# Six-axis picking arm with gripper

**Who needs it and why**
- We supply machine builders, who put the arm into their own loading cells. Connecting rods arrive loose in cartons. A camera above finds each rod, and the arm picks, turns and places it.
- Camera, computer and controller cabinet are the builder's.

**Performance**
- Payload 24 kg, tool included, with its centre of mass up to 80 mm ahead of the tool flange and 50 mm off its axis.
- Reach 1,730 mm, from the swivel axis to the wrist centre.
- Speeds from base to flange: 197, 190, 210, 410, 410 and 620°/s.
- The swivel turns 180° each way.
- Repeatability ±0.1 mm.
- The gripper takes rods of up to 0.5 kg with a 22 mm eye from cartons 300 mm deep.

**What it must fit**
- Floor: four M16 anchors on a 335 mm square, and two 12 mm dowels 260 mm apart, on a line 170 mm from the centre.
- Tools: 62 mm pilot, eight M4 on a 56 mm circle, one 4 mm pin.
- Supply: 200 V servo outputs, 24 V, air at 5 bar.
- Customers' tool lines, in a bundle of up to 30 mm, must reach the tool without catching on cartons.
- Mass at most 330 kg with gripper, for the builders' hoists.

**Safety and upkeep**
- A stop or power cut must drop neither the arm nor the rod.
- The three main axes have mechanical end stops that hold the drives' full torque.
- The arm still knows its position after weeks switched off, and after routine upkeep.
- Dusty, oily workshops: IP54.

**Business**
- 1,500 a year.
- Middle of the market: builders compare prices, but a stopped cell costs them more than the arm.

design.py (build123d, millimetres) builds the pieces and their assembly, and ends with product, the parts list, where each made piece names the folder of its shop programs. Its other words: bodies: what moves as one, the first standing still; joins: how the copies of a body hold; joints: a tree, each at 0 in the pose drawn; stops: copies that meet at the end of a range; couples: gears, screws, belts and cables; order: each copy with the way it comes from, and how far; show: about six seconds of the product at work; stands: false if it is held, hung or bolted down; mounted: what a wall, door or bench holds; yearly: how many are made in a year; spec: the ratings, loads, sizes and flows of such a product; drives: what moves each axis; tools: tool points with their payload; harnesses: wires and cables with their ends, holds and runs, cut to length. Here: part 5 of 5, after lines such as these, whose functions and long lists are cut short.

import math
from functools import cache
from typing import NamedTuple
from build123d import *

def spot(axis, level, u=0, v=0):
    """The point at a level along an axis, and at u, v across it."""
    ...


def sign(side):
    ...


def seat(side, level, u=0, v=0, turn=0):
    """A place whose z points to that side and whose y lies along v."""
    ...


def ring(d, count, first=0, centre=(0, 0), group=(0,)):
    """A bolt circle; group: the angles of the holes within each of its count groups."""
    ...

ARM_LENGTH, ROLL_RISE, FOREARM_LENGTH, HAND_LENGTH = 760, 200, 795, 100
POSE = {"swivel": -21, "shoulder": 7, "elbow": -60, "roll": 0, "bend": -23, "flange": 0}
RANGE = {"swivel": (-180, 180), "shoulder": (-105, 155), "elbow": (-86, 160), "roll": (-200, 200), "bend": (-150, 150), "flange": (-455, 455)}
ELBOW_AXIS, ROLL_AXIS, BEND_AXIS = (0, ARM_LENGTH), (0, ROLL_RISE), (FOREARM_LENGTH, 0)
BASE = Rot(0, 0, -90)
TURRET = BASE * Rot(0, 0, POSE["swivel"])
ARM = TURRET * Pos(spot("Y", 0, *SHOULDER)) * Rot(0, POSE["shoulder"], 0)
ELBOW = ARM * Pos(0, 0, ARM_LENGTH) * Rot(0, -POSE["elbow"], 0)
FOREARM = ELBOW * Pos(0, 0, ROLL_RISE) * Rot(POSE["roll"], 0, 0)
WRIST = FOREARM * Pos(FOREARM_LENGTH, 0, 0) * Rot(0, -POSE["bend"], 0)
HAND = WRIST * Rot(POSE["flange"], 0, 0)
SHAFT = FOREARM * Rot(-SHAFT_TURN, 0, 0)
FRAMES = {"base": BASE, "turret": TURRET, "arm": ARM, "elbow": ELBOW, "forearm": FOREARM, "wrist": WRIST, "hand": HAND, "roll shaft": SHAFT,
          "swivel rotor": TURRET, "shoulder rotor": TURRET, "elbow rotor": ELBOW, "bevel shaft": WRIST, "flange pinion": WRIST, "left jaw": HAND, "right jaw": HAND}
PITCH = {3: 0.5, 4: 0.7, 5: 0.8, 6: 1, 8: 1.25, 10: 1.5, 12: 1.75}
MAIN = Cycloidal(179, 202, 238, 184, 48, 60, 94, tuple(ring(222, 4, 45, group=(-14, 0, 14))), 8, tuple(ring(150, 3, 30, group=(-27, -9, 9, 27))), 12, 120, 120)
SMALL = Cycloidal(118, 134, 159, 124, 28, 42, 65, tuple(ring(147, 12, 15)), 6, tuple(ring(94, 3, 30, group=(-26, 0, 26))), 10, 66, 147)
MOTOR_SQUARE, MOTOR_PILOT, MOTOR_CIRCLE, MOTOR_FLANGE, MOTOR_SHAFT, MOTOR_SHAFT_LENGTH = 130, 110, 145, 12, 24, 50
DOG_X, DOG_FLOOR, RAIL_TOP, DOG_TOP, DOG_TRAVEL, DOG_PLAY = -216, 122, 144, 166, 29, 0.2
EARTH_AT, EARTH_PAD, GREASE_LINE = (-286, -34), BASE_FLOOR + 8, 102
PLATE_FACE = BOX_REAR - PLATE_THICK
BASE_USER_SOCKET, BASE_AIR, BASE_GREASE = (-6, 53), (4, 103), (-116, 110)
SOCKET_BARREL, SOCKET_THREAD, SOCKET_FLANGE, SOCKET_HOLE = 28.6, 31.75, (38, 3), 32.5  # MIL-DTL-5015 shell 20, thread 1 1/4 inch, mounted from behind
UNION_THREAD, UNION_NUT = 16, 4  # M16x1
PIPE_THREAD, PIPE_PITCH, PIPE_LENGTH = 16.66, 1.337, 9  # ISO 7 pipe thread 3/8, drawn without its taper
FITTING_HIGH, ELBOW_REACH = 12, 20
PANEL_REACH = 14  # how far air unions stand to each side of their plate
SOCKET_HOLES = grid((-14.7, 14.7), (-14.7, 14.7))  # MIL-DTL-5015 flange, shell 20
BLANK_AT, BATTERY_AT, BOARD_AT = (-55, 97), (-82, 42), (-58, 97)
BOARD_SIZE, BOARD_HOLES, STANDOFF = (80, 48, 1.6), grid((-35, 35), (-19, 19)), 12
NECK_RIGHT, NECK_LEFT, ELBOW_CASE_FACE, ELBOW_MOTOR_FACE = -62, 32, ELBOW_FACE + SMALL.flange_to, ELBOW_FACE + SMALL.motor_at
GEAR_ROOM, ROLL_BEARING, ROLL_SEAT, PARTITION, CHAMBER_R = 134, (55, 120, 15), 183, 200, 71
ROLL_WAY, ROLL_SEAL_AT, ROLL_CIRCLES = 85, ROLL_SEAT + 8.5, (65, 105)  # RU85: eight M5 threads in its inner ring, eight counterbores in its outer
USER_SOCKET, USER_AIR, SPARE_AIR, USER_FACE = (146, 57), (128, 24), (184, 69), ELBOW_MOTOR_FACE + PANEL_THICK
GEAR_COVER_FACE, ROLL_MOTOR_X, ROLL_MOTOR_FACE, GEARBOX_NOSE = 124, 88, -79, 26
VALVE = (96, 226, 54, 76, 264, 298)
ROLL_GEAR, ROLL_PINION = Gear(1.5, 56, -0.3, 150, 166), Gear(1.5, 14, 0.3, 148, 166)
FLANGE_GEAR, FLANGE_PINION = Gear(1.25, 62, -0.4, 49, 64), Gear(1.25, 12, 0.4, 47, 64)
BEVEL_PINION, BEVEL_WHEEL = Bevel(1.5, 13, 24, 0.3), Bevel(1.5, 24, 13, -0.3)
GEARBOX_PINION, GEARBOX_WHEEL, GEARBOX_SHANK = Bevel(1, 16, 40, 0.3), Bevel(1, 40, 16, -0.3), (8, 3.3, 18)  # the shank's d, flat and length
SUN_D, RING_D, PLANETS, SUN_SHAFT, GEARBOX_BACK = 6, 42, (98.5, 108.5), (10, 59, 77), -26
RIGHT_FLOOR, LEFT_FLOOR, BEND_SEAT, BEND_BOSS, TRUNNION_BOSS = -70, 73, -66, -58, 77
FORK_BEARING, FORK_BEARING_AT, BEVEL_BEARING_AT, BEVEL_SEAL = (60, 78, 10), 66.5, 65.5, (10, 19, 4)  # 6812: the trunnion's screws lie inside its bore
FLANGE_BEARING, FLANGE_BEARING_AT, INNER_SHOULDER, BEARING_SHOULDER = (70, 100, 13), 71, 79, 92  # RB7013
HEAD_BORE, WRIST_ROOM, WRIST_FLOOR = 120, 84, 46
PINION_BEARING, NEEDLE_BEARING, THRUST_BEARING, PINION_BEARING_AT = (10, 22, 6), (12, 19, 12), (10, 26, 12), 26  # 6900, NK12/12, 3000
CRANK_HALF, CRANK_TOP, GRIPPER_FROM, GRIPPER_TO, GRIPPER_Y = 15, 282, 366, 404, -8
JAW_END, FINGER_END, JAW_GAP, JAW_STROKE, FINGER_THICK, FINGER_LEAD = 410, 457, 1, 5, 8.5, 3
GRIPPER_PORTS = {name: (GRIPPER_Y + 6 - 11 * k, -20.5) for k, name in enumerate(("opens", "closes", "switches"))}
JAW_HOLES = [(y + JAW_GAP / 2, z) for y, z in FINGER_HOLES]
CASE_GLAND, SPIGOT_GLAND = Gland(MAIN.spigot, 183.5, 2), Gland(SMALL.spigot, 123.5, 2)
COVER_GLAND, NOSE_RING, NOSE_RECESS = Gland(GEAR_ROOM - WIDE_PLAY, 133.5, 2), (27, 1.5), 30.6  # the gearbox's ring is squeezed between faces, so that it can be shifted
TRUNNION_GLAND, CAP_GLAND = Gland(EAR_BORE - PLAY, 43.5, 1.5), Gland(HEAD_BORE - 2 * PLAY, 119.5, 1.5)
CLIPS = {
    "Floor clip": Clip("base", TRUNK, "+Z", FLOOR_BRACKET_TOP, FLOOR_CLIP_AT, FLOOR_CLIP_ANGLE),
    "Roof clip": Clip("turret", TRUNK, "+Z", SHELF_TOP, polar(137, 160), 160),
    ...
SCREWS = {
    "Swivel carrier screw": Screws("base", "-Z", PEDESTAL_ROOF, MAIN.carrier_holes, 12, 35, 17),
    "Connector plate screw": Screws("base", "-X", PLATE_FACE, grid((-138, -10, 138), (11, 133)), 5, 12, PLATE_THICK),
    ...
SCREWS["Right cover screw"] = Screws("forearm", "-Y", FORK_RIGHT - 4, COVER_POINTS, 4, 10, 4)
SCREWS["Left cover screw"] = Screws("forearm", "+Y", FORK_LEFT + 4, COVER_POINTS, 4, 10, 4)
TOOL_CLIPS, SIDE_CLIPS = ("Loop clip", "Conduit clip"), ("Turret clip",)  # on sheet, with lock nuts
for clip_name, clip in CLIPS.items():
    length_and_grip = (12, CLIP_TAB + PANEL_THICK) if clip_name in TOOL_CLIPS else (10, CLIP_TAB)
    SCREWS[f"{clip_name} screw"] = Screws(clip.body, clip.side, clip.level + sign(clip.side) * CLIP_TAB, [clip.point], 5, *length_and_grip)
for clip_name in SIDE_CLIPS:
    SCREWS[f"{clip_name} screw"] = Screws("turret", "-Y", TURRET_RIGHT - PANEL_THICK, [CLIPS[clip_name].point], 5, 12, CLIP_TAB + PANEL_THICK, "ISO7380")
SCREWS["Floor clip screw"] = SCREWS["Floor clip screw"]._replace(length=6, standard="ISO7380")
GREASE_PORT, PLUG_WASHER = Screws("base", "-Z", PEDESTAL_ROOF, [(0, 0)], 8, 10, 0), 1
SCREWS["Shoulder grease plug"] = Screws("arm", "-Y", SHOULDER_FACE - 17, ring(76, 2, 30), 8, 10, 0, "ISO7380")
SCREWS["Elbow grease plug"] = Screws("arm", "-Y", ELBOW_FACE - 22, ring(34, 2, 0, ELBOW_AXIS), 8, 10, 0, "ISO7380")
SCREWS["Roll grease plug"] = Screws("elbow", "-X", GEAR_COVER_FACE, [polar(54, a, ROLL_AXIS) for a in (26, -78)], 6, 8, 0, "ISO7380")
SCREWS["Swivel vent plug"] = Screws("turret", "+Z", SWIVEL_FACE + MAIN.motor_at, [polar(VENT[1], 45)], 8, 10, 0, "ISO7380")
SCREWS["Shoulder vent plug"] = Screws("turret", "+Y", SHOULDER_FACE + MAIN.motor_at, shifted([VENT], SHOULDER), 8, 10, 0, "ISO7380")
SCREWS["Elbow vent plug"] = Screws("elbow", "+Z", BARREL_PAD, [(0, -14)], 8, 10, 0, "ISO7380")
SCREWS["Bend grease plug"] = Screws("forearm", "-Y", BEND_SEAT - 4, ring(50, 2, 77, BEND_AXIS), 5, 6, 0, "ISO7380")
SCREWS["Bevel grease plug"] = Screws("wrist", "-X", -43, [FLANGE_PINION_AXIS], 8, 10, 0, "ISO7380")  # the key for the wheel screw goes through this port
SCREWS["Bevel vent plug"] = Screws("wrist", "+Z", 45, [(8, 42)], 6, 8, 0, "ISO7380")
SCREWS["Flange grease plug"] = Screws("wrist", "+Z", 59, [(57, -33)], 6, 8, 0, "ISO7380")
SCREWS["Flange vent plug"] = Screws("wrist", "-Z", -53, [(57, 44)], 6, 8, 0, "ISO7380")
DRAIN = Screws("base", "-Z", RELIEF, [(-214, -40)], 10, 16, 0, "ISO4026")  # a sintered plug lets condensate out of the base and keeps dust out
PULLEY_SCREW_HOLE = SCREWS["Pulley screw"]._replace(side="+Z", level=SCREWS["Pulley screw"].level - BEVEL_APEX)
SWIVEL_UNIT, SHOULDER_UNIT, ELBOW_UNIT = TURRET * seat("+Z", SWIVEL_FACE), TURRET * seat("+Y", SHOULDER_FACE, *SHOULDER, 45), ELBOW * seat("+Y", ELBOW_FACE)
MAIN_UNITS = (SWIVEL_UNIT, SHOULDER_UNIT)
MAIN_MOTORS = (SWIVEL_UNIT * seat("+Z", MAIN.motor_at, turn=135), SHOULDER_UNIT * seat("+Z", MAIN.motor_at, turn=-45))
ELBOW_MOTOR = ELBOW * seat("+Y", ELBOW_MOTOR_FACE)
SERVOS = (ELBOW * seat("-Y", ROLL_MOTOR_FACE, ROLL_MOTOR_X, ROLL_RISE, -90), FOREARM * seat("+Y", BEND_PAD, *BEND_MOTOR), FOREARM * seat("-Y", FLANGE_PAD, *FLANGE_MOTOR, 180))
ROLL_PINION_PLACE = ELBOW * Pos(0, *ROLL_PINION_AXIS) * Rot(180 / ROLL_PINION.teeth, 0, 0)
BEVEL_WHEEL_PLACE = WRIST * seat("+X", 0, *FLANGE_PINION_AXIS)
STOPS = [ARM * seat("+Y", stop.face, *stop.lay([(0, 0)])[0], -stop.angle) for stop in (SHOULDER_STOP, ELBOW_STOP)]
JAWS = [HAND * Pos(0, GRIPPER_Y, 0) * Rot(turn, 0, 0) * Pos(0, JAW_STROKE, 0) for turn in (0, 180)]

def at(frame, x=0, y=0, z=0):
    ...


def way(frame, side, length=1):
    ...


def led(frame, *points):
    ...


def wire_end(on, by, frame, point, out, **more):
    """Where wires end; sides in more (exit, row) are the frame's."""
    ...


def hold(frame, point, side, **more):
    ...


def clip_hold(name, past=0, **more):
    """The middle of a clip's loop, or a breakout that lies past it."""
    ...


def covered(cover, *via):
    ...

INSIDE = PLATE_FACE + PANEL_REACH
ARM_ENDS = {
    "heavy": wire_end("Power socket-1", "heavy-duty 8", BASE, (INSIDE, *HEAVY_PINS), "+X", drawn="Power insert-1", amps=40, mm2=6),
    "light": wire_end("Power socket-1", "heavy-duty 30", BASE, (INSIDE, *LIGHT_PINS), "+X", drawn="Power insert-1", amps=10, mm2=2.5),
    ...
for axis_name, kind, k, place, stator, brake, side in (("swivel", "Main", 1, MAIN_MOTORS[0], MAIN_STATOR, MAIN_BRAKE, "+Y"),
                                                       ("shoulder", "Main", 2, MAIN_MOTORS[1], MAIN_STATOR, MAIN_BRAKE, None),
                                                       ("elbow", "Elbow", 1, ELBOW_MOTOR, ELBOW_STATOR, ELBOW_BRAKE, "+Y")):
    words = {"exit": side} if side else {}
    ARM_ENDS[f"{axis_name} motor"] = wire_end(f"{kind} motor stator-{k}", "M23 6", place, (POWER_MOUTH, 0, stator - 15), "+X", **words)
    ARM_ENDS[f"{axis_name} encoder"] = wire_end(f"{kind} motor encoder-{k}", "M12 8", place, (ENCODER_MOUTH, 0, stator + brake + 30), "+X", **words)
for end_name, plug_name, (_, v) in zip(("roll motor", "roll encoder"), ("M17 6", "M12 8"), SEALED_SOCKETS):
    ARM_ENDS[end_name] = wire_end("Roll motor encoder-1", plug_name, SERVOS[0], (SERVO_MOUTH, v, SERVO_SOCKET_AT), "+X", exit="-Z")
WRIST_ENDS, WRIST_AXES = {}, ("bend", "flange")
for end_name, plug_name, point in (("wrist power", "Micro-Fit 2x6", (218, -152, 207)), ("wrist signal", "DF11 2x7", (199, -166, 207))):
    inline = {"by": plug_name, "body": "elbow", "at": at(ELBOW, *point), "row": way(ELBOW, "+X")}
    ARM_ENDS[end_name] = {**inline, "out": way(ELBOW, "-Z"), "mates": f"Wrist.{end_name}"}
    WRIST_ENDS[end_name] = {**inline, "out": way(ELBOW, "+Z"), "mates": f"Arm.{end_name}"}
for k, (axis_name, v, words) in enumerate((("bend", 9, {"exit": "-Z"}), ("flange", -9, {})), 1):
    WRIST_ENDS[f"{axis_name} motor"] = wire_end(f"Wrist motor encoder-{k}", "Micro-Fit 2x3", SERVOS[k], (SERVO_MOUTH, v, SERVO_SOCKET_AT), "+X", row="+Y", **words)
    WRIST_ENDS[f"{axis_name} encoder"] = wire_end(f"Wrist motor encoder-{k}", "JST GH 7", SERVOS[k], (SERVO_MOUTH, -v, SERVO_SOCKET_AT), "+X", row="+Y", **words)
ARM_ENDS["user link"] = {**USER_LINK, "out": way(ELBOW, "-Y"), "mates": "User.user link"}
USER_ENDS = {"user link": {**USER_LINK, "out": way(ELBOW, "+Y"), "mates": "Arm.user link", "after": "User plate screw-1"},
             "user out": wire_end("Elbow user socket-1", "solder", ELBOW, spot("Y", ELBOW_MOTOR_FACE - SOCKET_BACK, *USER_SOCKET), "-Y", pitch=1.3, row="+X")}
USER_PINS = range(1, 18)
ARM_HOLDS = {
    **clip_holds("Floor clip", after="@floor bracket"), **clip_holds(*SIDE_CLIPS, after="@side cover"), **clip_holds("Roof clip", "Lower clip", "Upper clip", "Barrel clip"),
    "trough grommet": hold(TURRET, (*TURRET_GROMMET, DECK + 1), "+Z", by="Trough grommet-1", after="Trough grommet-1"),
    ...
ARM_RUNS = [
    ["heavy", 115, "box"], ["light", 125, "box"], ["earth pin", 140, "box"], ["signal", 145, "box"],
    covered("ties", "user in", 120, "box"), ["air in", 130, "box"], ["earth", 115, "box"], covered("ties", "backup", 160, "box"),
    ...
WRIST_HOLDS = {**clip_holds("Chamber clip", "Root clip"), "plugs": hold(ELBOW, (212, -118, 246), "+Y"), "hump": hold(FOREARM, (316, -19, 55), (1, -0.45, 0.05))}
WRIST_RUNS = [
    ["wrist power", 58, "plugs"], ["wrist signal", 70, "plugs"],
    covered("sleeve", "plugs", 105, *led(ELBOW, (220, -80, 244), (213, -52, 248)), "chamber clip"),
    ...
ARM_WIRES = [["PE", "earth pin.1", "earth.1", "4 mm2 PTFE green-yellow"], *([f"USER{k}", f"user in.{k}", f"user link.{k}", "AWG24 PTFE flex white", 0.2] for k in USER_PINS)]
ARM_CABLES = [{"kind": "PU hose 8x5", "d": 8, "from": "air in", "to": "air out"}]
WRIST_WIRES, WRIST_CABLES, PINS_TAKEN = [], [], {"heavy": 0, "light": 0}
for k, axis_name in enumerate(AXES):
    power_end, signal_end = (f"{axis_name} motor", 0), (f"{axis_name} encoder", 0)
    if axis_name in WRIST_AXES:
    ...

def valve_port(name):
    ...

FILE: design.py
TOOL_ENDS = {
    "plug": wire_end("Elbow user socket-1", "M23 17", ELBOW, spot("Y", USER_FACE + PANEL_REACH, *USER_SOCKET), "+Y", exit=(1, 0, -0.7), fitted_in_place=True),
    "coil": wire_end("Gripper valve-1", "lead", ELBOW, (135, VALVE[3] - 0.5, 284), "+Y", row="+X"),
    "open": valve_port("open"), "close": valve_port("close"),
    **{name: wire_end("Gripper body-1", "M8 4" if name == "switches" else "fitting", HAND, (GRIPPER_FROM, *port), "-X") for name, port in GRIPPER_PORTS.items()},
}
TOOL_HOLDS = {
    **{name.lower(): clip_hold(name, by=f"{name}-1") for name in TOOL_CLIPS},
    "valve": clip_hold("Conduit clip", -45), "tail": hold(ELBOW, (112, 0, ROLL_RISE), "+X"),
    "upper tie": hold(HAND, (210, -23, -5), "+X", tie="Stem-1"), "lower tie": hold(HAND, (258, -27, -12.5), "+X", tie="Stem-1"),
}
# The gripper's lines bear 450 degrees of axes 4 and 6 together, each way; a two-finger pick needs less than half of that.
TOOL_RUNS = [
    covered("conduit 16", "plug", 520, *led(ELBOW, (280, 84, 5), (292, 80, -65), (245, 72, -110), (160, 58, -80)), "loop clip"),
    covered("conduit 16", "loop clip", 310, *led(ELBOW, (92, 70, 150), (125, 125, 215), (132, 120, 275)), "valve"),
    ["coil", 70, "valve"], ["open", 165, *led(ELBOW, (185, 130, 280), (135, 125, 295)), "valve"], ["close", 205, *led(ELBOW, (200, 145, 285), (135, 135, 305)), "valve"],
    covered("conduit 16", "valve", 45, "conduit clip"),
    covered("conduit 16", "conduit clip", 325, *led(ELBOW, (65, -15, 294), (15, -38, 265), (8, -28, 220), (50, -6, 200)), "tail"),
    covered("spiral", "tail", 905, *led(FOREARM, (200, 0, 0), (330, 0, 0), (600, 0, 0), (FOREARM_LENGTH - 30, 0, 3)), *led(HAND, (50, 0, 0), (112, -3, 0)), "upper tie"),
    ["upper tie", 50, "lower tie"], ["lower tie", 114, "opens"], ["lower tie", 112, "closes"], ["lower tie", 80, "switches"],
]
SWITCH_CORES = [("USER3", "brown", 0.02), ("USER4", "white", 0.01), ("USER5", "blue", 0.02), ("USER6", "black", 0.01)]

HARNESSES = [
    {"name": "Wrist", "after": "Elbow vent plug-1", "ends": WRIST_ENDS, "holds": WRIST_HOLDS, "runs": WRIST_RUNS, "wires": WRIST_WIRES, "cables": WRIST_CABLES},
    {"name": "Arm", "after": "Root screw-1", "ends": ARM_ENDS, "holds": ARM_HOLDS, "runs": ARM_RUNS, "wires": ARM_WIRES, "cables": ARM_CABLES},
    {"name": "User", "after": "Elbow user socket-1", "ends": USER_ENDS, "wires": [[f"USER{k}", f"user link.{k}", f"user out.{k}", "AWG24 PTFE flex white", 0.2] for k in USER_PINS],
     "runs": [covered("ties", "user link", 275, *led(ELBOW, (245, -94, 170), (212, -98, 122), (192, -66, 100)), "user out")]},
    {"name": "Battery", "after": "@battery", "runs": [["pack", 110, "board"]],
     "ends": {"pack": wire_end("Battery pack-1", "lead", BASE, (PLATE_FACE + 18, *BATTERY_AT), "+X", row="+Y"), "board": {"board": "Battery board-1", "ref": "J1"}},
     "wires": [["PACK1", "pack.1", "board.1", "AWG24 red", 0.01], ["GND", "pack.2", "board.2", "AWG24 black", 0.01]]},
    {"name": "Tool", "ends": TOOL_ENDS, "holds": TOOL_HOLDS, "runs": TOOL_RUNS,
     "wires": [[f"USER{k}", f"plug.{k}", f"coil.{k}", "AWG22 white", 0.1] for k in (1, 2)],
     "cables": [{"kind": "PU hose 4x2.5 black", "d": 4, "from": "open", "to": "opens"}, {"kind": "PU hose 4x2.5 black", "d": 4, "from": "close", "to": "closes"},
                {"kind": "4x0.14 torsion robot cable", "d": 3.6, "from": "plug", "to": "switches", "cores": [[name, name[-1], str(k + 1), colour, load] for k, (name, colour, load) in enumerate(SWITCH_CORES)]}]},
    {"name": "Valve air", "runs": [["outlet", 312, *led(ELBOW, (135, 110, 70), (165, 125, 220)), "supply"]], "cables": [{"kind": "PU hose 6x4 white", "d": 6, "from": "outlet", "to": "supply"}],
     "ends": {"outlet": wire_end("Air fitting-1", "fitting", ELBOW, spot("Y", USER_FACE + PANEL_REACH + FITTING_HIGH, *USER_AIR), "+Y"), "supply": valve_port("supply")}},
    {"name": "Grease", "after": "Root screw-1", "runs": [["inlet", 350, *led(BASE, (-235, -95, 100), (-205, -40, 94), (-150, -2, 99), (-100, 0, GREASE_LINE)), "port"]],
     "cables": [{"kind": "PU hose 8x5", "d": 8, "from": "inlet", "to": "port"}],
     "ends": {"inlet": wire_end("Air union-2", "fitting", BASE, (INSIDE, *BASE_GREASE), "+X"), "port": wire_end("Grease elbow-1", "fitting", BASE, (-ELBOW_REACH, 0, GREASE_LINE), "-X")}},
]


# ---------------------------------------------------------------- product

BLUE, IRON, DUCTILE, CAST_ALU, BAR_ALU = "#1f5aa6 paint", "cast iron", "ductile iron", "aluminium A356", "aluminium 6061-T6"
SHEET, PLATE, SHAFT_STEEL, TOUGH_STEEL, GEAR_STEEL = "steel DC01", "mild steel S235", "steel C45", "alloy steel 42CrMo4", "case-hardening steel 16MnCr5"
STRONG_PLATE, STAINLESS = "structural steel S355", "stainless steel 304"
MADE = {
    "Base": (IRON, BLUE), "Turret": (DUCTILE, BLUE), "Lower arm": (DUCTILE, BLUE), "Motor base": (IRON, BLUE),
    "Elbow housing": (CAST_ALU, BLUE), "Dome cover": (CAST_ALU, BLUE), "Gear cover": (CAST_ALU, BLUE), "Forearm": (CAST_ALU, BLUE),
    "Right fork cover": (CAST_ALU, BLUE), "Left fork cover": (CAST_ALU, BLUE), "Wrist housing": (CAST_ALU, BLUE), "Wrist cap": (BAR_ALU, BLUE),
    "Connector plate": (SHEET, BLUE), "Battery cover": (SHEET, BLUE), "Blank cover": (SHEET, BLUE), "Tower lid": (SHEET, BLUE), "Trough cover": (SHEET, BLUE),
    "Side cover": (SHEET, BLUE), "Arm cover": (SHEET, BLUE), "User plate": (SHEET, BLUE), "Accessory plate": (SHEET, "#8f8d86 paint"),
    "Transport bracket": (PLATE, "#e0a810 paint"), "Motor plate": (PLATE, "zinc steel"), "Stop dog": (TOUGH_STEEL, "blackened steel"), "Stop block": (TOUGH_STEEL, "blackened steel"),
    "Roll shaft": (SHAFT_STEEL, "steel"), "Roll gear": (GEAR_STEEL, "steel"), "Roll pinion": (GEAR_STEEL, "steel"), "Flange gear": (GEAR_STEEL, "steel"),
    "Flange pinion": (GEAR_STEEL, "steel"), "Tool flange": (SHAFT_STEEL, "blackened steel"), "Clamp ring": (SHAFT_STEEL, "steel"),
    "Trunnion": (SHAFT_STEEL, "steel"), "Presser ring": (SHAFT_STEEL, "steel"), "Bend pulley": (BAR_ALU, "aluminium"), "Motor pulley": (BAR_ALU, "aluminium"),
    "Flange pulley": ("aluminium 7075-T6", "aluminium"), "Tool adapter": (BAR_ALU, "#1c1c1e paint"), "Stem": (SHAFT_STEEL, "blackened steel"),
    "Gripper bracket": (BAR_ALU, "#1c1c1e paint"), "Finger": (TOUGH_STEEL, "steel"), "Battery board": ("FR4", "green"),
    "Pinion cartridge": (SHAFT_STEEL, "steel"), "Trough lid": (SHEET, BLUE), "Dog cover": (STRONG_PLATE, BLUE), "Floor bracket": (PLATE, "zinc steel"),
    "Loop post": (BAR_ALU, "aluminium"), "Wear strip": ("acetal (POM)", "black plastic"),
    "Trunnion shim": (STAINLESS, "stainless steel"), "Pressure ring": (STAINLESS, "stainless steel"),
}


def bought(name, finish, material, grams, threads=()):
    return {"bought": name, "finish": finish, "material": material, "grams": grams, **({"threads": list(threads)} if threads else {})}


def threads(size, axis, start, end, points):
    return [{"male": False, "d": size, "pitch": PITCH[size], "from": list(spot(axis, start, *p)), "to": list(spot(axis, end, *p))} for p in points]


def pipe_thread(male, start, end):
    return {"male": male, "d": PIPE_THREAD, "pitch": PIPE_PITCH, "from": [0, 0, start], "to": [0, 0, end]}


def threads_for(s):
    s = SCREWS[s] if isinstance(s, str) else s
    return threads(s.size, s.side, s.face, s.face - sign(s.side) * s.thread, s.points)


MAIN_REDUCER, ELBOW_REDUCER = "cycloidal reducer, RV-160N class, 125:1, 1600 N m", "cycloidal reducer, RV-42N class, 105:1, 412 N m"
MAIN_MOTOR = "AC servo motor 200 V 1.8 kW 11.5 N m, 4500 rpm, 130 flange, with 24 V brake and absolute encoder"
SHORT_MOTOR = "flat AC servo motor 200 V 850 W 5.4 N m, 4500 rpm, 130 flange, with 24 V brake and absolute encoder"
SERVO = "AC servo motor 200 V 400 W 1.27 N m, 6000 rpm, 60 flange, with 24 V brake and absolute encoder"
SEALED_SERVO = SERVO + ", IP67, M17 and M12 sockets, oil seal, shaft bored for a shank pinion"
GEARBOX = "bevel planetary gearbox 20:1 for direct motor mounting, with shank pinion, 15 N m, 32 N m peak, 6 arcmin, keyed output bore 16"
STRAIN_WAVE = "strain wave reducer unit, size 25, high torque, 80:1, 82 N m, 178 N m peak, with pin hole 3.1 beside its input"
ROLL_CROSSED, FLANGE_CROSSED, ANGULAR = "crossed roller bearing RU85, 55x120x15", "crossed roller bearing RB7013, 70x100x13", "double-row angular contact bearing 3000-2RS, 10x26x12"
GRIPPER = "parallel gripper, air cylinder of 20 bore, stroke 10, 66 N a finger when it spreads at 5 bar, jaws linked by rack and pinion, with built-in piloted non-return valve and hand vent"
POWER_CONNECTOR = "mixed heavy-duty connector 250 V: 8 contacts of 40 A to 6 mm2, 30 of 10 A to 2.5 mm2, leading earth"
RUBBER = ("black rubber", "rubber NBR")
BOUGHT = {
    "Main reducer case": bought(MAIN_REDUCER, "blackened steel", "steel", 7600),
    "Main reducer bearing": bought(MAIN_REDUCER, "steel", "steel", 450),
    "Main reducer carrier": bought(MAIN_REDUCER, "steel", "steel", 11600, threads(MAIN.carrier_screw, "Z", 0, 21, MAIN.carrier_holes)),
    "Main input gear": bought(MAIN_REDUCER, "steel", "steel", 600),
    "Elbow reducer case": bought(ELBOW_REDUCER, "blackened steel", "steel", 2300),
    "Elbow reducer bearing": bought(ELBOW_REDUCER, "steel", "steel", 250),
    "Elbow reducer carrier": bought(ELBOW_REDUCER, "steel", "steel", 3000, threads(SMALL.carrier_screw, "Z", 0, 21, SMALL.carrier_holes)),
    "Elbow input gear": bought(ELBOW_REDUCER, "steel", "steel", 850),
    "Main motor stator": bought(MAIN_MOTOR, "black paint", "steel", 5600),
    "Main motor rotor": bought(MAIN_MOTOR, "steel", "steel", 2700, threads(6, "Z", -MOTOR_SHAFT_LENGTH, 20 - MOTOR_SHAFT_LENGTH, [(0, 0)])),
    "Main motor brake": bought(MAIN_MOTOR, "black paint", "steel", 2200),
    "Main motor encoder": bought(MAIN_MOTOR, "black plastic", "aluminium", 350),
    "Elbow motor stator": bought(SHORT_MOTOR, "black paint", "steel", 3000),
    "Elbow motor rotor": bought(SHORT_MOTOR, "steel", "steel", 1300, threads(6, "Z", -MOTOR_SHAFT_LENGTH, 20 - MOTOR_SHAFT_LENGTH, [(0, 0)])),
    "Elbow motor brake": bought(SHORT_MOTOR, "black paint", "steel", 1300),
    "Elbow motor encoder": bought(SHORT_MOTOR, "black plastic", "aluminium", 350),
    "Wrist motor stator": bought(SERVO, "black paint", "steel", 750),
    "Wrist motor rotor": bought(SERVO, "steel", "steel", 330),
    "Wrist motor brake": bought(SERVO, "black paint", "steel", 450),
    "Wrist motor encoder": bought(SERVO, "black plastic", "aluminium", 70),
    "Roll motor stator": bought(SEALED_SERVO, "black paint", "steel", 750),
    "Roll motor rotor": bought(SEALED_SERVO, "steel", "steel", 330),
    "Roll motor brake": bought(SEALED_SERVO, "black paint", "steel", 450),
    "Roll motor encoder": bought(SEALED_SERVO, "black plastic", "aluminium", 100),
    "Roll gearbox case": bought(GEARBOX, BLUE, "aluminium", 900, threads_for("Roll motor screw")),
    "Roll gearbox wheel": bought(GEARBOX, "steel", "steel", 60),
    "Roll gearbox output": bought(GEARBOX, "steel", "steel", 110),
    "Roll gearbox input": bought(GEARBOX, "steel", "steel", 18),
    "Circular spline": bought(STRAIN_WAVE, "steel", "steel", 760, threads(5, "Y", BEND_SEAT - 4, BEND_SEAT + 2, SCREWS["Bend grease plug"].points)),
    "Flexspline": bought(STRAIN_WAVE, "steel", "steel", 440, threads_for("Bend output screw")),
    "Wave generator": bought(STRAIN_WAVE, "steel", "steel", 240),
    "Roll bearing outer": bought(ROLL_CROSSED, "steel", "steel", 560),
    "Roll bearing inner": bought(ROLL_CROSSED, "steel", "steel", 420, threads(5, "Z", 0, ROLL_BEARING[2], ring(ROLL_CIRCLES[0], 8))),
    "Flange bearing outer": bought(FLANGE_CROSSED, "steel", "steel", 190),
    "Flange bearing inner": bought(FLANGE_CROSSED, "steel", "steel", 160),
    "Fork bearing outer": bought("ball bearing 6812-2RS, 60x78x10", "steel", "steel", 64),
    "Fork bearing inner": bought("ball bearing 6812-2RS, 60x78x10", "steel", "steel", 40),
    "Thrust bearing outer": bought(ANGULAR, "steel", "steel", 18),
    "Thrust bearing inner": bought(ANGULAR, "steel", "steel", 9),
    "Pinion bearing outer": {"bought": "BEARING 6900"}, "Pinion bearing inner": {"bought": "BEARING 6900"},
    "Needle bearing": bought("needle roller bearing NK12/12, 12x19x12", "steel", "steel", 12), "Nose bearing": bought("drawn cup needle roller bearing HK1616, 16x22x16", "steel", "steel", 16),
    "Roll key": bought("parallel key DIN 6885 A 5x5x12", "steel", "steel", 2), "Mesh screw": {"bought": "ISO4026 M6x12"},
    "Root pin": {"bought": "ISO2338 10x16"}, "Gear pin": {"bought": "ISO2338 4x24"}, "Wheel washer": bought("thick washer DIN 7349, 4.3x12x1.6", "zinc steel", "steel", 1.2),
    "Wheel shim": bought("shim ring 10x13, picked from 0.2 to 0.4", "steel", "steel", 0.1),
    "Bend pin": {"bought": "ISO2338 6x16"}, "Setting screw": {"bought": "ISO4026 M4x12"}, "Pulley key": bought("parallel key DIN 6885 B 3x3x6", "steel", "steel", 0.4),
    "Cartridge washer": bought("conical spring washer DIN 6796, 4.3x9x1", "blackened steel", "spring steel", 0.4), "Bevel seal": bought("shaft seal 10x19x4", *RUBBER, 2),
    "Shaft circlip": {**bought("external circlip DIN 471 10x1", "blackened steel", "spring steel", 0.3), "flexible": True},
    "Bevel pinion": bought("case-hardened, lapped bevel pinion shaft, module 1.5, 13 teeth, ground shank 10 with 1:10 taper", "steel", "steel", 24, threads_for(PULLEY_SCREW_HOLE)),
    "Bevel wheel": bought("case-hardened, lapped bevel gear, module 1.5, 24 teeth, ground bore 10 N6 with flat", "steel", "steel", 45),
    "Bend belt": bought("timing belt HTD 770-5M-9", "black rubber", "rubber CR", 28),
    "Flange belt": bought("timing belt HTD 1000-5M-9", "black rubber", "rubber CR", 36),
    "Input seal": bought("shaft seal 42x62x8", *RUBBER, 20), "Roll seal": bought("shaft seal 80x95x8", *RUBBER, 25),
    "Tail seal": bought("shaft seal 55x68x8", *RUBBER, 17), "Flange seal": bought("shaft seal 100x114x6", *RUBBER, 25),
    "Sleeve seal": bought("shaft seal 54x59x4", *RUBBER, 3), "Ear cap": bought("sealing cap 44x4", *RUBBER, 8),
    "Carrier O-ring": {"bought": "ORING 120x2.5"}, "Elbow O-ring": {"bought": "ORING 66x2.5"}, "Face seal": bought("axial lip seal 142x150x4.5", *RUBBER, 6),
    **{f"{name} O-ring": {"bought": f"ORING {gland.ring}x{gland.cord}"} for name, gland in (
        ("Case", CASE_GLAND), ("Spigot", SPIGOT_GLAND), ("Gear cover", COVER_GLAND), ("Trunnion", TRUNNION_GLAND), ("Wrist cap", CAP_GLAND))},
    "Gearbox O-ring": {"bought": f"ORING {NOSE_RING[0]}x{NOSE_RING[1]}"},
    **{f"{name} washer": bought(f"copper washer DIN 7603 A {s.size}x{s.size + 4}x1", "copper", "copper", round(0.07 * s.size, 2)) for name, s in SCREWS.items() if name.endswith("plug")},
    "Core plug": bought("blind grommet 55", "#1f5aa6 plastic", "TPE", 14), "Clip nut": {"bought": "ISO7040 M5"}, "Pulley washer": bought("large washer 4.3x12x1", "zinc steel", "steel", 1),
    "Trough grommet": bought("split grommet 25x14 for 2 mm sheet", *RUBBER, 5), "Elbow grommet": bought("split grommet 40x10 for an 11 mm wall", *RUBBER, 26),
    **{name: bought("split cable entry grommet 42x42x19 with strain relief", *RUBBER, 18) for name in ("Dome grommet", "Wall grommet")},
    "Swivel seal": bought("V-ring seal VL-375, free bore 337", *RUBBER, 45), "Grease grommet": bought("rubber grommet bush 8x20x12", *RUBBER, 4),
    "Base drain": bought("sintered breather drain plug M10x16", "bronze", "bronze", 7, [{"male": True, "d": DRAIN.size, "pitch": PITCH[DRAIN.size], "from": [0, 0, 0], "to": [0, 0, -DRAIN.length]}]),
    "Side plug": bought("blind grommet 18", "black plastic", "TPE", 2),
    "Stop buffer": bought("urethane pad 95 Shore A, 44x20x12", "black rubber", "TPU", 13), "Dog buffer": bought("urethane block 95 Shore A, 30x30x20", "black rubber", "TPU", 22),
    "Motor base pin": {"bought": "ISO2338 6x12"}, "Stem pin": {"bought": "ISO2338 3x8"}, "Gripper pin": {"bought": "ISO2338 3x8"},
    "Tool pin": {"bought": "ISO2338 4x10"}, "Standoff": {"bought": f"STANDOFF M3x{STANDOFF}"},
    "Bend set screw": {"bought": "ISO4026 M3x6"},
    "Pulley set screw": {"bought": "ISO4026 M3x3"},
    "Circlip": {**bought("internal circlip DIN 472 26x1.2", "blackened steel", "spring steel", 1), "flexible": True},
    "Encoder socket": bought("heavy-duty connector, 42 pins, 5 A", "aluminium", "aluminium", 60),
    "Encoder insert": bought("heavy-duty connector, 42 pins, 5 A", "grey plastic", "PC", 35),
    "Power socket": bought(POWER_CONNECTOR, "aluminium", "aluminium", 75),
    "Power insert": bought(POWER_CONNECTOR, "grey plastic", "PC", 55),
    "Base user socket": bought("circular panel connector 20-29 for rear mounting, 17 pins", "aluminium", "aluminium", 45, threads(3, "Z", 0, -SOCKET_FLANGE[1], SOCKET_HOLES)),
    "Elbow user socket": bought("circular panel connector 20-29 for rear mounting, 17 sockets", "aluminium", "aluminium", 45, threads(3, "Z", 0, -SOCKET_FLANGE[1], SOCKET_HOLES)),
    "Air union": bought("bulkhead union M16x1, Rc3/8 to push-in 8", "nickel", "brass", 45,
                        [{"male": True, "d": UNION_THREAD, "pitch": 1, "from": [0, 0, 0], "to": [0, 0, -PANEL_REACH]}, pipe_thread(False, PANEL_REACH, 3)]),

    "Pipe plug": bought("socket pipe plug R3/8", "zinc steel", "steel", 14, [pipe_thread(True, 1, -PIPE_LENGTH)]),
    "Air fitting": bought("straight fitting, R3/8 to push-in 6", "nickel", "brass", 25, [pipe_thread(True, 1, -PIPE_LENGTH)]),
    "Grease elbow": bought("swivel elbow fitting with gasket, M8 to push-in 8", "nickel", "brass", 30,
                           [{"male": True, "d": GREASE_PORT.size, "pitch": PITCH[GREASE_PORT.size], "from": [0, 0, 0], "to": [0, 0, -GREASE_PORT.length]}]),
    "Union nut": bought("panel nut M16x1", "nickel", "brass", 6, [{"male": False, "d": UNION_THREAD, "pitch": 1, "from": [0, 0, 0], "to": [0, 0, UNION_NUT]}]),
    "Battery pack": bought("lithium primary battery pack 3.6 V 4 Ah with holder and lead", "black plastic", "ABS", 50, threads_for("Battery screw")),
    "Gripper valve": bought("5/2 solenoid valve 24 V 2.5 W with push-in fittings and silencer", "#d9d6c8 paint", "aluminium", 200),
    "Gripper body": bought(GRIPPER, "aluminium", "aluminium", 200, threads_for("Gripper screw")),
    "Gripper jaw": bought(GRIPPER, "steel", "steel", 35, threads(3, "X", JAW_END, JAW_END - 5.5, JAW_HOLES)),
    **{name: bought(f"cushioned P-clip DIN 3016, {c.bundle} mm", "zinc steel", "steel", round(c.bundle / 2)) for name, c in CLIPS.items()},
    **{name: {"bought": f"{s.standard} M{s.size}x{s.length}"} for name, s in SCREWS.items()},
}


def each(name, count=None):
    return [f"{name}-{k + 1}" for k in range(count or len(SCREWS[name].points))]


def washers_of(name):
    return each(f"{name} washer", len(SCREWS[name].points)) if name.endswith("plug") else []


def first(*names):
    return [f"{name}-1" for name in names]


def motor(kind, k, parts=("stator", "brake", "encoder")):
    return [f"{kind} motor {part}-{k}" for part in parts]


def reducer_case(kind, k):
    return [f"{kind} reducer case-{k}", f"{kind} reducer bearing-{2 * k - 1}", f"{kind} reducer bearing-{2 * k}"]


BODIES = {
    "base": first("Base", "Main reducer carrier"),
    "stop dog": first("Stop dog"),
    "turret": [*first("Turret", "Trough cover", "Trough lid", "Side cover", "Side plug", "Transport bracket", "Trough grommet"), *each("Motor base", 2), *each("Case O-ring", 2),
               *each("Motor base pin", 2), "Clip nut-3", "Wall grommet-1", *each("Input seal", 2), *reducer_case("Main", 1), *reducer_case("Main", 2), *motor("Main", 1), *motor("Main", 2)],
    "swivel rotor": first("Main motor rotor", "Main input gear"),
    "shoulder rotor": ["Main motor rotor-2", "Main input gear-2"],
    "arm": [*first("Lower arm", "Arm cover", "Elbow reducer carrier", "Elbow O-ring", "Wear strip"), "Main reducer carrier-2", "Carrier O-ring-2",
            *each("Stop block", 2), *each("Stop buffer", 4), *each("Core plug", 2)],
    "elbow": [*first("Elbow housing", "Dome cover", "Dome grommet", "Elbow grommet", "User plate", "Elbow user socket", "Accessory plate", "Gripper valve", "Gear cover",
                     "Roll gearbox case", "Roll bearing outer", "Roll seal", "Tail seal"), "Input seal-3", "Air union-3", "Union nut-3", "Air union-4", "Union nut-4", "Pipe plug-2", *each("Clip nut", 2),
              *first("Spigot O-ring", "Gear cover O-ring", "Gearbox O-ring", "Face seal", "Air fitting", "Nose bearing", "Mesh screw"), *reducer_case("Elbow", 1), *motor("Elbow", 1), *motor("Roll", 1)],
    "elbow rotor": first("Elbow motor rotor", "Elbow input gear"),
    "roll rotor": first("Roll motor rotor", "Roll gearbox input"),
    "roll sun": first("Roll gearbox wheel"),
    "roll pinion": first("Roll gearbox output", "Roll pinion", "Roll key"),
    "forearm": [*first("Forearm", "Roll gear", "Roll bearing inner", "Right fork cover", "Left fork cover", "Circular spline", "Fork bearing outer", "Bend belt", "Flange belt"),
                "Root pin-1", *each("Motor plate", 2), *motor("Wrist", 1), *motor("Wrist", 2)],
    "roll shaft": first("Roll shaft", "Loop post"),
    "bend rotor": ["Wrist motor rotor-1", "Bend pulley-1", "Bend set screw-1"],
    "bend input": ["Wave generator-1", "Bend pulley-2", "Bend set screw-2"],
    "flange rotor": ["Wrist motor rotor-2", "Motor pulley-1", "Pulley set screw-1"],
    "wrist": [*first("Wrist housing", "Flexspline", "Trunnion", "Fork bearing inner", "Pinion bearing outer", "Thrust bearing outer", "Flange bearing outer", "Sleeve seal", "Flange seal", "Wrist cap"),
              *first("Ear cap", "Trunnion O-ring", "Trunnion shim", "Bevel seal", "Wrist cap O-ring", "Presser ring", "Pressure ring", "Circlip", "Pinion cartridge", "Needle bearing"),
              *each("Bend pin", 4), *each("Cartridge washer", 2), *each("Setting screw", 2)],
    "bevel shaft": first("Bevel pinion", "Shaft circlip", "Pulley key", "Flange pulley", "Pulley washer", "Thrust bearing inner"),
    "flange pinion": first("Flange pinion", "Bevel wheel", "Wheel shim", "Wheel washer", "Pinion bearing inner"),
    "hand": [*first("Tool flange", "Flange bearing inner", "Clamp ring", "Flange gear", "Tool pin", "Tool adapter", "Stem", "Gripper bracket", "Gripper body"),
             *each("Stem pin", 2), *each("Gear pin", 2), *each("Gripper pin", 2)],
    "left jaw": ["Gripper jaw-1", "Finger-1"],
    "right jaw": ["Gripper jaw-2", "Finger-2"],
}
for set_name, screw_set in SCREWS.items():
    BODIES[screw_set.body] += each(set_name) + washers_of(set_name)
for clip_name, clip in CLIPS.items():
    BODIES[clip.body] += first(clip_name)
BODIES["forearm"] += BODIES.pop("roll shaft")

PRESSED = [("Input seal-1", "Motor base-1"), ("Input seal-2", "Motor base-2"), ("Input seal-3", "Elbow housing-1"), ("Roll seal-1", "Elbow housing-1"), ("Tail seal-1", "Gear cover-1"),
           ("Flange seal-1", "Wrist cap-1"), ("Sleeve seal-1", "Wrist housing-1"), ("Tool pin-1", "Tool flange-1"), ("Roll pinion-1", "Roll gearbox output-1"),
           ("Fork bearing inner-1", "Trunnion-1"), ("Fork bearing outer-1", "Forearm-1"), ("Flange bearing inner-1", "Tool flange-1"), ("Face seal-1", "Elbow housing-1"),
           ("Pinion bearing outer-1", "Pinion cartridge-1"), ("Needle bearing-1", "Pinion cartridge-1"), ("Pinion bearing inner-1", "Flange pinion-1"), ("Bevel wheel-1", "Flange pinion-1"),
           ("Nose bearing-1", "Roll gearbox case-1"), ("Root pin-1", "Forearm-1"), *((c, "Tool flange-1") for c in each("Gear pin", 2)),
           ("Thrust bearing outer-1", "Trunnion-1"), ("Thrust bearing inner-1", "Bevel pinion-1"), *((c, "Turret-1") for c in each("Motor base pin", 2)), ("Ear cap-1", "Wrist housing-1"),
           ("Swivel seal-1", "Base-1"), ("Grease grommet-1", "Base-1"), ("Bevel seal-1", "Trunnion-1"), ("Flange bearing outer-1", "Wrist cap-1"), *((c, "Flexspline-1") for c in each("Bend pin", 4)),
           *((c, "Stem-1") for c in each("Stem pin", 2)), *((c, "Connector plate-1") for c in each("Standoff", 4)), *((c, "Gripper body-1") for c in each("Gripper pin", 2))]
GLUED = [("Roll gearbox input-1", "Roll motor rotor-1"), *((c, "Base-1") for c in each("Dog buffer", 2)), *((c, f"Stop block-{k // 2 + 1}") for k, c in enumerate(each("Stop buffer", 4)))]
SNAPPED = [*((c, "Lower arm-1") for c in each("Core plug", 2)), ("Side plug-1", "Side cover-1")]


def hinge(name, on, moves, place):
    joint = {"name": name, "type": "hinge", "on": on, "moves": moves, "at": at(place), "axis": way(place, "+Z")}
    return {**joint, "range": [end - POSE[name] for end in RANGE[name]]} if name in RANGE else joint


# The controller slows each axis so that it can stop within its range, and trips the brakes if it is too fast for that.
JOINTS = [
    hinge("swivel", "base", "turret", SWIVEL_UNIT * Pos(0, 0, MAIN.flange_from)),
    hinge("shoulder", "turret", "arm", SHOULDER_UNIT * Pos(0, 0, MAIN.flange_from)),
    hinge("elbow", "arm", "elbow", ELBOW * seat("-Y", ELBOW_CASE_FACE)),
    hinge("roll", "elbow", "forearm", FOREARM * seat("+X", ROLL_SEAT - 7)),
    hinge("bend", "forearm", "wrist", WRIST * seat("-Y", 0)),
    hinge("flange", "wrist", "hand", HAND * seat("+X", FLANGE_BEARING_AT + 8)),
    hinge("swivel rotor", "turret", "swivel rotor", MAIN_MOTORS[0]),
    hinge("shoulder rotor", "turret", "shoulder rotor", MAIN_MOTORS[1]),
    hinge("elbow rotor", "elbow", "elbow rotor", ELBOW_MOTOR),
    hinge("roll pinion", "elbow", "roll pinion", ROLL_PINION_PLACE * seat("+X", GEAR_COVER_FACE)),
    hinge("roll sun", "elbow", "roll sun", ROLL_PINION_PLACE * seat("+X", SUN_SHAFT[2])),
    hinge("roll rotor", "elbow", "roll rotor", SERVOS[0]),
    hinge("bend input", "forearm", "bend input", FOREARM * seat("+Y", BEND_SEAT, *BEND_AXIS)),
    hinge("bend rotor", "forearm", "bend rotor", SERVOS[1]),
    hinge("flange pinion", "wrist", "flange pinion", BEVEL_WHEEL_PLACE * Pos(0, 0, WRIST_FLOOR - 10)),
    hinge("bevel shaft", "wrist", "bevel shaft", WRIST * seat("-Y", BEVEL_BEARING_AT + THRUST_BEARING[2] / 2)),
    hinge("flange rotor", "forearm", "flange rotor", SERVOS[2]),
    *({"name": name, "type": "slide", "on": "hand", "moves": name, "at": at(place, GRIPPER_TO, 9, 0), "axis": way(place, "+Y"), "range": [-JAW_STROKE, 0]}
      for name, place in zip(("left jaw", "right jaw"), JAWS)),
    {"name": "stop dog", "type": "slide", "on": "base", "moves": "stop dog", "at": at(BASE, DOG_X, 0, (DOG_FLOOR + RAIL_TOP) / 2), "axis": way(BASE, "+Y"), "range": [-DOG_TRAVEL, DOG_TRAVEL]},
]

COUPLES = [
    {"follows": "swivel rotor", "drive": "swivel", "ratio": -125, "between": ["Main input gear-1", "Main reducer carrier-1"], "unit": True},
    {"follows": "shoulder rotor", "drive": "shoulder", "ratio": 125, "between": ["Main input gear-2", "Main reducer carrier-2"], "unit": True},
    {"follows": "elbow rotor", "drive": "elbow", "ratio": 105, "between": ["Elbow input gear-1", "Elbow reducer carrier-1"], "unit": True},
    {"follows": "roll pinion", "drive": "roll", "ratio": -ROLL_GEAR.teeth / ROLL_PINION.teeth, "between": ["Roll pinion-1", "Roll gear-1"]},
    {"follows": "roll sun", "drive": "roll pinion", "ratio": 1 + RING_D / SUN_D, "between": ["Roll gearbox wheel-1", "Roll gearbox output-1"], "unit": True},
    {"follows": "roll rotor", "drive": "roll sun", "ratio": GEARBOX_WHEEL.teeth / GEARBOX_PINION.teeth, "between": ["Roll gearbox input-1", "Roll gearbox wheel-1"]},
    {"follows": "bend input", "drive": "bend", "ratio": 80, "between": ["Wave generator-1", "Flexspline-1"], "unit": True},
    {"follows": "bend rotor", "drive": "bend input", "between": ["Bend pulley-1", "Bend pulley-2"], "belt": "Bend belt-1"},
    {"follows": "flange pinion", "drive": "flange", "ratio": -FLANGE_GEAR.teeth / FLANGE_PINION.teeth, "between": ["Flange pinion-1", "Flange gear-1"]},
    {"follows": "bevel shaft", "drive": "flange pinion", "ratio": BEVEL_WHEEL.teeth / BEVEL_PINION.teeth, "between": ["Bevel pinion-1", "Bevel wheel-1"]},
    {"follows": "flange rotor", "drive": "bevel shaft", "between": ["Motor pulley-1", "Flange pulley-1"], "belt": "Flange belt-1"},
    {"follows": "right jaw", "drive": "left jaw", "ratio": 1, "between": ["Gripper jaw-2", "Gripper jaw-1"], "unit": True},
]

DRIVES = [
    {"joint": "swivel", "by": motor("Main", 1, ("stator", "rotor")), "rated": 1220, "peak": 3050, "speed": 197, "brake": True},
    {"joint": "shoulder", "by": motor("Main", 2, ("stator", "rotor")), "rated": 1220, "peak": 3050, "speed": 190, "brake": True},
    {"joint": "elbow", "by": motor("Elbow", 1, ("stator", "rotor")), "rated": 412, "peak": 1029, "speed": 210, "brake": True},
    {"joint": "roll", "by": motor("Roll", 1, ("stator", "rotor")), "rated": 50, "peak": 120, "speed": 410, "brake": True},
    {"joint": "bend", "by": motor("Wrist", 1, ("stator", "rotor")), "rated": 70, "peak": 140, "speed": 410, "brake": True},
    {"joint": "flange", "by": motor("Wrist", 2, ("stator", "rotor")), "rated": 30.4, "peak": 60, "speed": 620, "brake": True, "with": "bend"},
    {"joint": "left jaw", "by": ["Gripper body-1", "Gripper jaw-1"], "rated": 132, "peak": 132, "speed": 60},  # both fingers, 66 N each
]


def put(copies, frame, side, travel=80):
    return {"put": [copies] if isinstance(copies, str) else copies, "from": way(frame, side), "travel": travel}


def screwed(*names):
    return [put(copies, FRAMES[SCREWS[name].body], SCREWS[name].side, SCREWS[name].length + 10) for name in names for copies in (washers_of(name), each(name)) if copies]


def clipped(*names):
    return [step for name in names for step in (put(f"{name}-1", FRAMES[CLIPS[name].body], CLIPS[name].side, 30), *screwed(f"{name} screw"))]


def built(name, start, steps, frame, side, travel=120):
    """A group that is built on the bench, and the step that brings it."""
    return [{"group": name, "steps": [{"put": start}, *steps]}, put(f"@{name}", frame, side, travel)]


WHOLE = ("stator", "brake", "encoder", "rotor")


def main_reducer(k, joint):
    unit = MAIN_UNITS[k - 1]
    return [put(f"Motor base pin-{k}", unit, "-Z"),
            *built(f"{joint} motor base", [f"Motor base-{k}"], [put(f"Input seal-{k}", unit, "+Z"), put(f"Case O-ring-{k}", unit, "-Z"), *screwed(f"{joint} vent plug")], unit, "-Z"),
            put([*reducer_case("Main", k), f"Main reducer carrier-{k}"], unit, "-Z"), *screwed(f"{joint} case screw"), put(f"Carrier O-ring-{k}", unit, "-Z")]


def main_motor(kind, k, joint, place):
    return [*built(f"{joint} motor", motor(kind, k, WHOLE), [put(f"{kind} input gear-{k}", place, "-Z"), *screwed(f"{joint} draw screw")], place, "+Z", 150), *screwed(f"{joint} motor screw")]


def stop_block(k):
    pads = [put(f"Stop buffer-{2 * k - n}", STOPS[k - 1], side, 20) for n, side in ((1, "-Y"), (0, "+Y"))]
    return built(f"stop {k}", [f"Stop block-{k}"], pads, STOPS[k - 1], "+Z", 30)


ORDER = [
    {"put": ["Base-1"]},
    *screwed("Earth screw"), put("Base drain-1", BASE, "-Z", 30), {"put": ["Grease grommet-1"], "path": [way(BASE, "-X", 30), way(BASE, "+Z", 120)]},
    put(["Stop dog-1", *each("Dog buffer", 2)], BASE, "+Z"), put("Dog cover-1", BASE, "+Z"), *screwed("Dog cover screw"), put("Swivel seal-1", BASE, "+Z"),
    *built("turret", ["Turret-1"], main_reducer(1, "Swivel"), BASE, "+Z"),
    *screwed("Swivel carrier screw"), put("Grease elbow-1", BASE, "-Z"),
    *main_motor("Main", 1, "Swivel", MAIN_MOTORS[0]),
    *main_reducer(2, "Shoulder"),
    *main_motor("Main", 2, "Shoulder", MAIN_MOTORS[1]),
    *built("lower arm", ["Lower arm-1"], [put(each("Core plug", 2), ARM, "+Y"), *stop_block(1), *stop_block(2), *screwed("Shoulder buffer screw", "Elbow buffer screw")], ARM, "-Y"),
    *screwed("Shoulder carrier screw", "Shoulder grease plug"),
    *built("elbow", ["Elbow housing-1"], [
        put("Input seal-3", ELBOW, "+Y"), put("Roll seal-1", ELBOW, "-X"),
        put(first("Roll bearing outer", "Roll bearing inner"), ELBOW, "-X"), *screwed("Roll bearing screw"),
        *built("roll shaft", ["Roll shaft-1"], [put("Loop post-1", SHAFT, "+Z", 20), *screwed("Loop post screw")], ELBOW, "+X", 190), *screwed("Roll shaft screw"),
        put("Roll gear-1", ELBOW, "-X"), *screwed("Roll gear screw"),
        *built("gear cover", ["Gear cover-1"], [put("Tail seal-1", ELBOW, "-X"), put("Gear cover O-ring-1", ELBOW, "+X")], ELBOW, "-X"), *screwed("Gear cover screw"),
        *built("roll gearbox", first("Roll gearbox case", "Roll gearbox output", "Roll gearbox wheel"), [
            put("Gearbox O-ring-1", ELBOW, "+X"),
            *built("roll pinion", ["Roll pinion-1"], [put("Nose bearing-1", ELBOW, "-X"), put("Roll key-1", ROLL_PINION_PLACE, "+Y", 20)], ELBOW, "+X")], ELBOW, "-X"),
        put("Mesh screw-1", ELBOW, "-Y"), *screwed("Gearbox screw", "Roll grease plug"),
        *built("roll motor", motor("Roll", 1, WHOLE), [put("Roll gearbox input-1", ELBOW, "+Y")], ELBOW, "-Y"), *screwed("Roll motor screw"),
        put("Face seal-1", ELBOW, "+X"), put("Spigot O-ring-1", ELBOW, "-Y"),
        put([*reducer_case("Elbow", 1), "Elbow reducer carrier-1"], ELBOW, "-Y"), *screwed("Elbow case screw"), put("Elbow O-ring-1", ELBOW, "-Y"),
        *main_motor("Elbow", 1, "Elbow", ELBOW_MOTOR)], ELBOW, "+Y"),
    *screwed("Elbow carrier screw", "Elbow grease plug", "Elbow vent plug"),
    # The wrist harness is clipped into the open cable chamber; the forearm then goes on over its plugs.
    *clipped("Chamber clip", "Root clip"),
    *built("forearm", ["Forearm-1"], [put("Root pin-1", FOREARM, "-X", 30)], FOREARM, "+X"), *screwed("Root screw"),
    # The arm harness comes finished and tested, with its plugs, both inserts and the base's user socket, which go into their plate from behind.
    # It is drawn in at the connector box, plugs first, and up through the turret's slot; each of its clips is closed from outside.
    {"group": "floor bracket", "steps": [{"put": ["Floor bracket-1"]}, *clipped("Floor clip")]},
    {"put": ["@floor bracket"], "path": [way(BASE, "+Z", 15), way(BASE, (-1, -0.3, 0), 40), way(BASE, "-X", 200)]}, *screwed("Floor bracket screw"),
    *clipped("Roof clip", "Lower clip", "Upper clip", "Barrel clip"), put("Elbow grommet-1", ELBOW, "-X", 20),
    # The wrist housing goes into the fork without its gears, and with its setting screws backed off.
    *built("wrist", ["Wrist housing-1"], [put("Sleeve seal-1", WRIST, "+X"), put(each("Setting screw", 2), WRIST, "+Y", 20)], WRIST, "+X", 130),
    *built("bend reducer", first("Circular spline", "Flexspline", "Wave generator"), [put(each("Bend pin", 4), WRIST, "+Y", 20)], WRIST, "-Y", 80),
    *screwed("Bend case screw"),
    # Ring and screws go in between the ears; the driver reaches them through the left one, whose cap is then pressed down the empty bore.
    *({"put": copies, "path": [way(WRIST, "+Y", 25), way(WRIST, "+Z", 100)]} for copies in (first("Pressure ring"), each("Bend output screw"))),
    *screwed("Bend grease plug"), put("Ear cap-1", WRIST, "+Y"),
    *built("pinion cartridge", ["Pinion cartridge-1"], [put("Needle bearing-1", WRIST, "-X"), put(first("Pinion bearing outer", "Pinion bearing inner"), WRIST, "-X"),
                                                        put("Flange pinion-1", WRIST, "+X"), put("Wheel shim-1", WRIST, "-X")], WRIST, "+X"),
    put(each("Cartridge washer", 2), WRIST, "+X"), *screwed("Cartridge screw"),
    *built("tool flange", ["Wrist cap-1"], [
        put(first("Flange bearing outer", "Flange bearing inner"), HAND, "-X"), put("Presser ring-1", WRIST, "-X"), *screwed("Presser screw"),
        put("Tool flange-1", HAND, "+X"), put(each("Gear pin", 2), HAND, "-X"), put("Clamp ring-1", HAND, "-X"), put("Flange gear-1", HAND, "-X"), *screwed("Flange gear screw"),
        put("Tool pin-1", HAND, "+X"), put("Flange seal-1", WRIST, "+X"), put("Wrist cap O-ring-1", WRIST, "-X")], HAND, "+X"),
    # The spur mesh is set and locked through the key hole in the fork, before this is shut.
    *screwed("Wrist cap screw", "Key hole screw"),
    # The bevel wheel is drawn on warm by a stud through the grease port, against a shim that is picked by its marked mounting distance.
    *({"put": [copy], "path": [way(WRIST, "-X", 15.5), way(WRIST, "+Y", 80)]} for copy in first("Bevel wheel", "Wheel washer", "Wheel screw")),
    *built("trunnion", ["Trunnion-1"], [
        put(first("Fork bearing outer", "Fork bearing inner"), WRIST, "+Y"), put(first("Thrust bearing outer", "Thrust bearing inner"), WRIST, "-Y"), put("Circlip-1", WRIST, "-Y"),
        put("Bevel pinion-1", WRIST, "-Y"), put("Shaft circlip-1", WRIST, "+Y"), put("Bevel seal-1", WRIST, "+Y"), put("Pulley key-1", WRIST, "+Y"),
        put("Trunnion shim-1", WRIST, "-Y"), put("Trunnion O-ring-1", WRIST, "-Y")], WRIST, "+Y"),
    *screwed("Trunnion screw"),
    *({"put": [copy], "path": [way(WRIST, "-X", 20), way(WRIST, "+Z", 100)]} for copy in first("Bevel grease plug washer", "Bevel grease plug")),
    *screwed("Bevel vent plug", "Flange grease plug", "Flange vent plug"),
    *built("bend motor", motor("Wrist", 1, WHOLE), [put("Motor plate-1", FOREARM, "-Y"), *screwed("Bend motor screw"), put("Bend pulley-1", FOREARM, "-Y"), put("Bend set screw-1", FOREARM, "-X", 15)], FOREARM, "-Y", 140),
    *screwed("Bend plate screw"),
    *built("flange motor", motor("Wrist", 2, WHOLE), [put("Motor plate-2", FOREARM, "+Y"), *screwed("Flange motor screw"), put("Motor pulley-1", FOREARM, "+Y"), put("Pulley set screw-1", FOREARM, "-X", 15)], FOREARM, "+Y", 140),
    *screwed("Flange plate screw"),
    put("Bend belt-1", FOREARM, "-Y", 20), put("Bend pulley-2", FOREARM, "-Y", 20), put("Bend set screw-2", FOREARM, "-X", 15),
    put("Flange belt-1", FOREARM, "+Y", 20), put("Flange pulley-1", WRIST, "+Y"), put("Pulley washer-1", WRIST, "+Y"), *screwed("Pulley screw"),
    *built("connector plate", ["Connector plate-1"], [
        put(each("Standoff", 4), BASE, "-X"), put("Battery board-1", BASE, "+X"), *screwed("Board screw"),
        put(first("Encoder socket", "Power socket"), BASE, "-X"), *screwed("Socket screw"), put(first("Encoder insert", "Power insert"), BASE, "+X"),
        put(each("Air union", 2), BASE, "-X"), put(["Base user socket-1", *each("Union nut", 2)], BASE, "+X"), *screwed("Base socket screw"),
        put(first("Blank cover", "Pipe plug"), BASE, "-X"), *screwed("Blank cover screw", "Screen screw")], BASE, "-X"),
    *screwed("Connector plate screw"),
    *built("user plate", ["User plate-1"], [put(["Air union-3", "Air union-4"], ELBOW, "+Y"), put(["Elbow user socket-1", "Union nut-3", "Union nut-4"], ELBOW, "-Y"),
                                            *screwed("Elbow socket screw"), put("Pipe plug-2", ELBOW, "+Y"), *clipped("Loop clip"), put("Clip nut-1", ELBOW, "-Y")], ELBOW, "+Y"),
    *screwed("User plate screw"), put("Air fitting-1", ELBOW, "+Y"),
    put("Trough lid-1", TURRET, "+Y", 130), *screwed("Trough lid screw"), put("Trough grommet-1", TURRET, "-Y", 30),
    put("Trough cover-1", TURRET, "-Y", 280), *screwed("Trough cover screw"), put("Wall grommet-1", TURRET, "-Y"),
    *built("side cover", ["Side cover-1"], [put("Side plug-1", TURRET, "-Y", 20), *clipped(*SIDE_CLIPS), put("Clip nut-3", TURRET, "+Y")], TURRET, "-Y"),
    *screwed("Side cover screw"),
    *built("battery", ["Battery cover-1"], [put("Battery pack-1", BASE, "+X"), *screwed("Battery screw")], BASE, "-X"), *screwed("Battery cover screw"),
    put("Tower lid-1", BASE, "+Z"), *screwed("Tower lid screw"),
    *built("arm cover", ["Arm cover-1"], [put("Wear strip-1", ARM, "+Y", 20), *screwed("Wear strip screw")], ARM, "-Y"), *screwed("Arm cover screw"),
    put("Dome grommet-1", ELBOW, "-Y"), put("Dome cover-1", ELBOW, "-Y"), *screwed("Dome screw"),
    put("Right fork cover-1", FOREARM, "-Y", 30), *screwed("Right cover screw"),
    put("Left fork cover-1", FOREARM, "+Y", 30), *screwed("Left cover screw"),
    put("Transport bracket-1", TURRET, "+Y"), *screwed("Bracket screw"),
    *built("accessory plate", ["Accessory plate-1"], [*clipped("Conduit clip"), put("Clip nut-2", ELBOW, "-Z")], ELBOW, "+Z"), *screwed("Accessory screw"),
    put("Gripper valve-1", ELBOW, "+Y"), *screwed("Valve screw"),
    *built("gripper", ["Tool adapter-1"], [
        *built("stem", ["Stem-1"], [put("Stem pin-1", HAND, "-X"), put("Stem pin-2", HAND, "+X")], HAND, "+X"), *screwed("Stem screw"),
        put("Gripper bracket-1", HAND, "+X"), *screwed("Crank screw"),
        *built("gripper head", ["Gripper body-1", *each("Gripper jaw", 2)], [put(each("Gripper pin", 2), HAND, "-X")], HAND, "+X", 80), put(each("Gripper screw"), HAND, "-X"),
        put(each("Finger", 2), HAND, "+X"), *screwed("Left finger screw", "Right finger screw")], HAND, "+X", 30),
    *screwed("Adapter screw"),
]

SHOW = [
    {"move": {"shoulder": 16, "elbow": 12, "bend": 4, "left jaw": -JAW_STROKE}, "seconds": 1},
    {"move": {"left jaw": 0}, "seconds": 0.4},
    {"move": {"swivel": 35, "shoulder": 0, "elbow": 50, "roll": 70, "bend": -45, "flange": 90}, "seconds": 1.6},
    {"move": {"swivel": 75, "shoulder": 35, "elbow": 42, "roll": 0, "bend": -7, "flange": 180}, "seconds": 1.5},
    {"move": {"left jaw": -JAW_STROKE}, "seconds": 0.4},
    {"move": {"swivel": 0, "shoulder": 0, "elbow": 0, "bend": 0, "flange": 0, "left jaw": 0}, "seconds": 1.6},
]

product = {
    "name": "Six-axis vision-guided picking arm",
    "yearly": 1500,
    "pieces": {**{name: {"folder": name.lower().replace(" ", "_"), "material": material, "finish": finish} for name, (material, finish) in MADE.items()}, **BOUGHT},
    "bodies": BODIES,
    "joins": [[a, b, how] for how, pairs in (("press", PRESSED), ("glue", GLUED), ("snap", SNAPPED)) for a, b in pairs],
    "joints": JOINTS,
    "stops": [*({"joint": jaw, "at": end, "between": [f"Gripper jaw-{k}", "Gripper body-1"]} for k, jaw in ((1, "left jaw"), (2, "right jaw")) for end in (-JAW_STROKE, 0)),
              *({"joint": "stop dog", "at": end, "between": ["Stop dog-1", f"Dog buffer-{k}"]} for k, end in ((1, -DOG_TRAVEL), (2, DOG_TRAVEL)))],
    "couples": COUPLES,
    "drives": DRIVES,
    "tools": [{"on": "Tool flange-1", "at": at(HAND, HAND_LENGTH), "payload_kg": 24}],
    "harnesses": HARNESSES,
    "order": ORDER,
    "show": SHOW,
    "stands": False,
    "mounted": ["Base-1"],
    "spec": {
        "grams": 270500,
        "volts": 200,  # of the motors; brakes and valve have 24 V
        "watts": 2000,
        "ip": 54,
        "mates": [["Base-1", "holes 335"], ["Tool flange-1", "PCD 56"]],
        "loads": [{"on": "Tool flange-1", "newtons": 235, "way": [0, 0, -1], "at": at(HAND, HAND_LENGTH)}],
        "flows": [{"of": "air", "bar": 5, "bore": 4, "in": at(BASE, PLATE_FACE, *BASE_AIR), "out": at(ELBOW, *spot("Y", USER_FACE, *USER_AIR))}],
    },
}
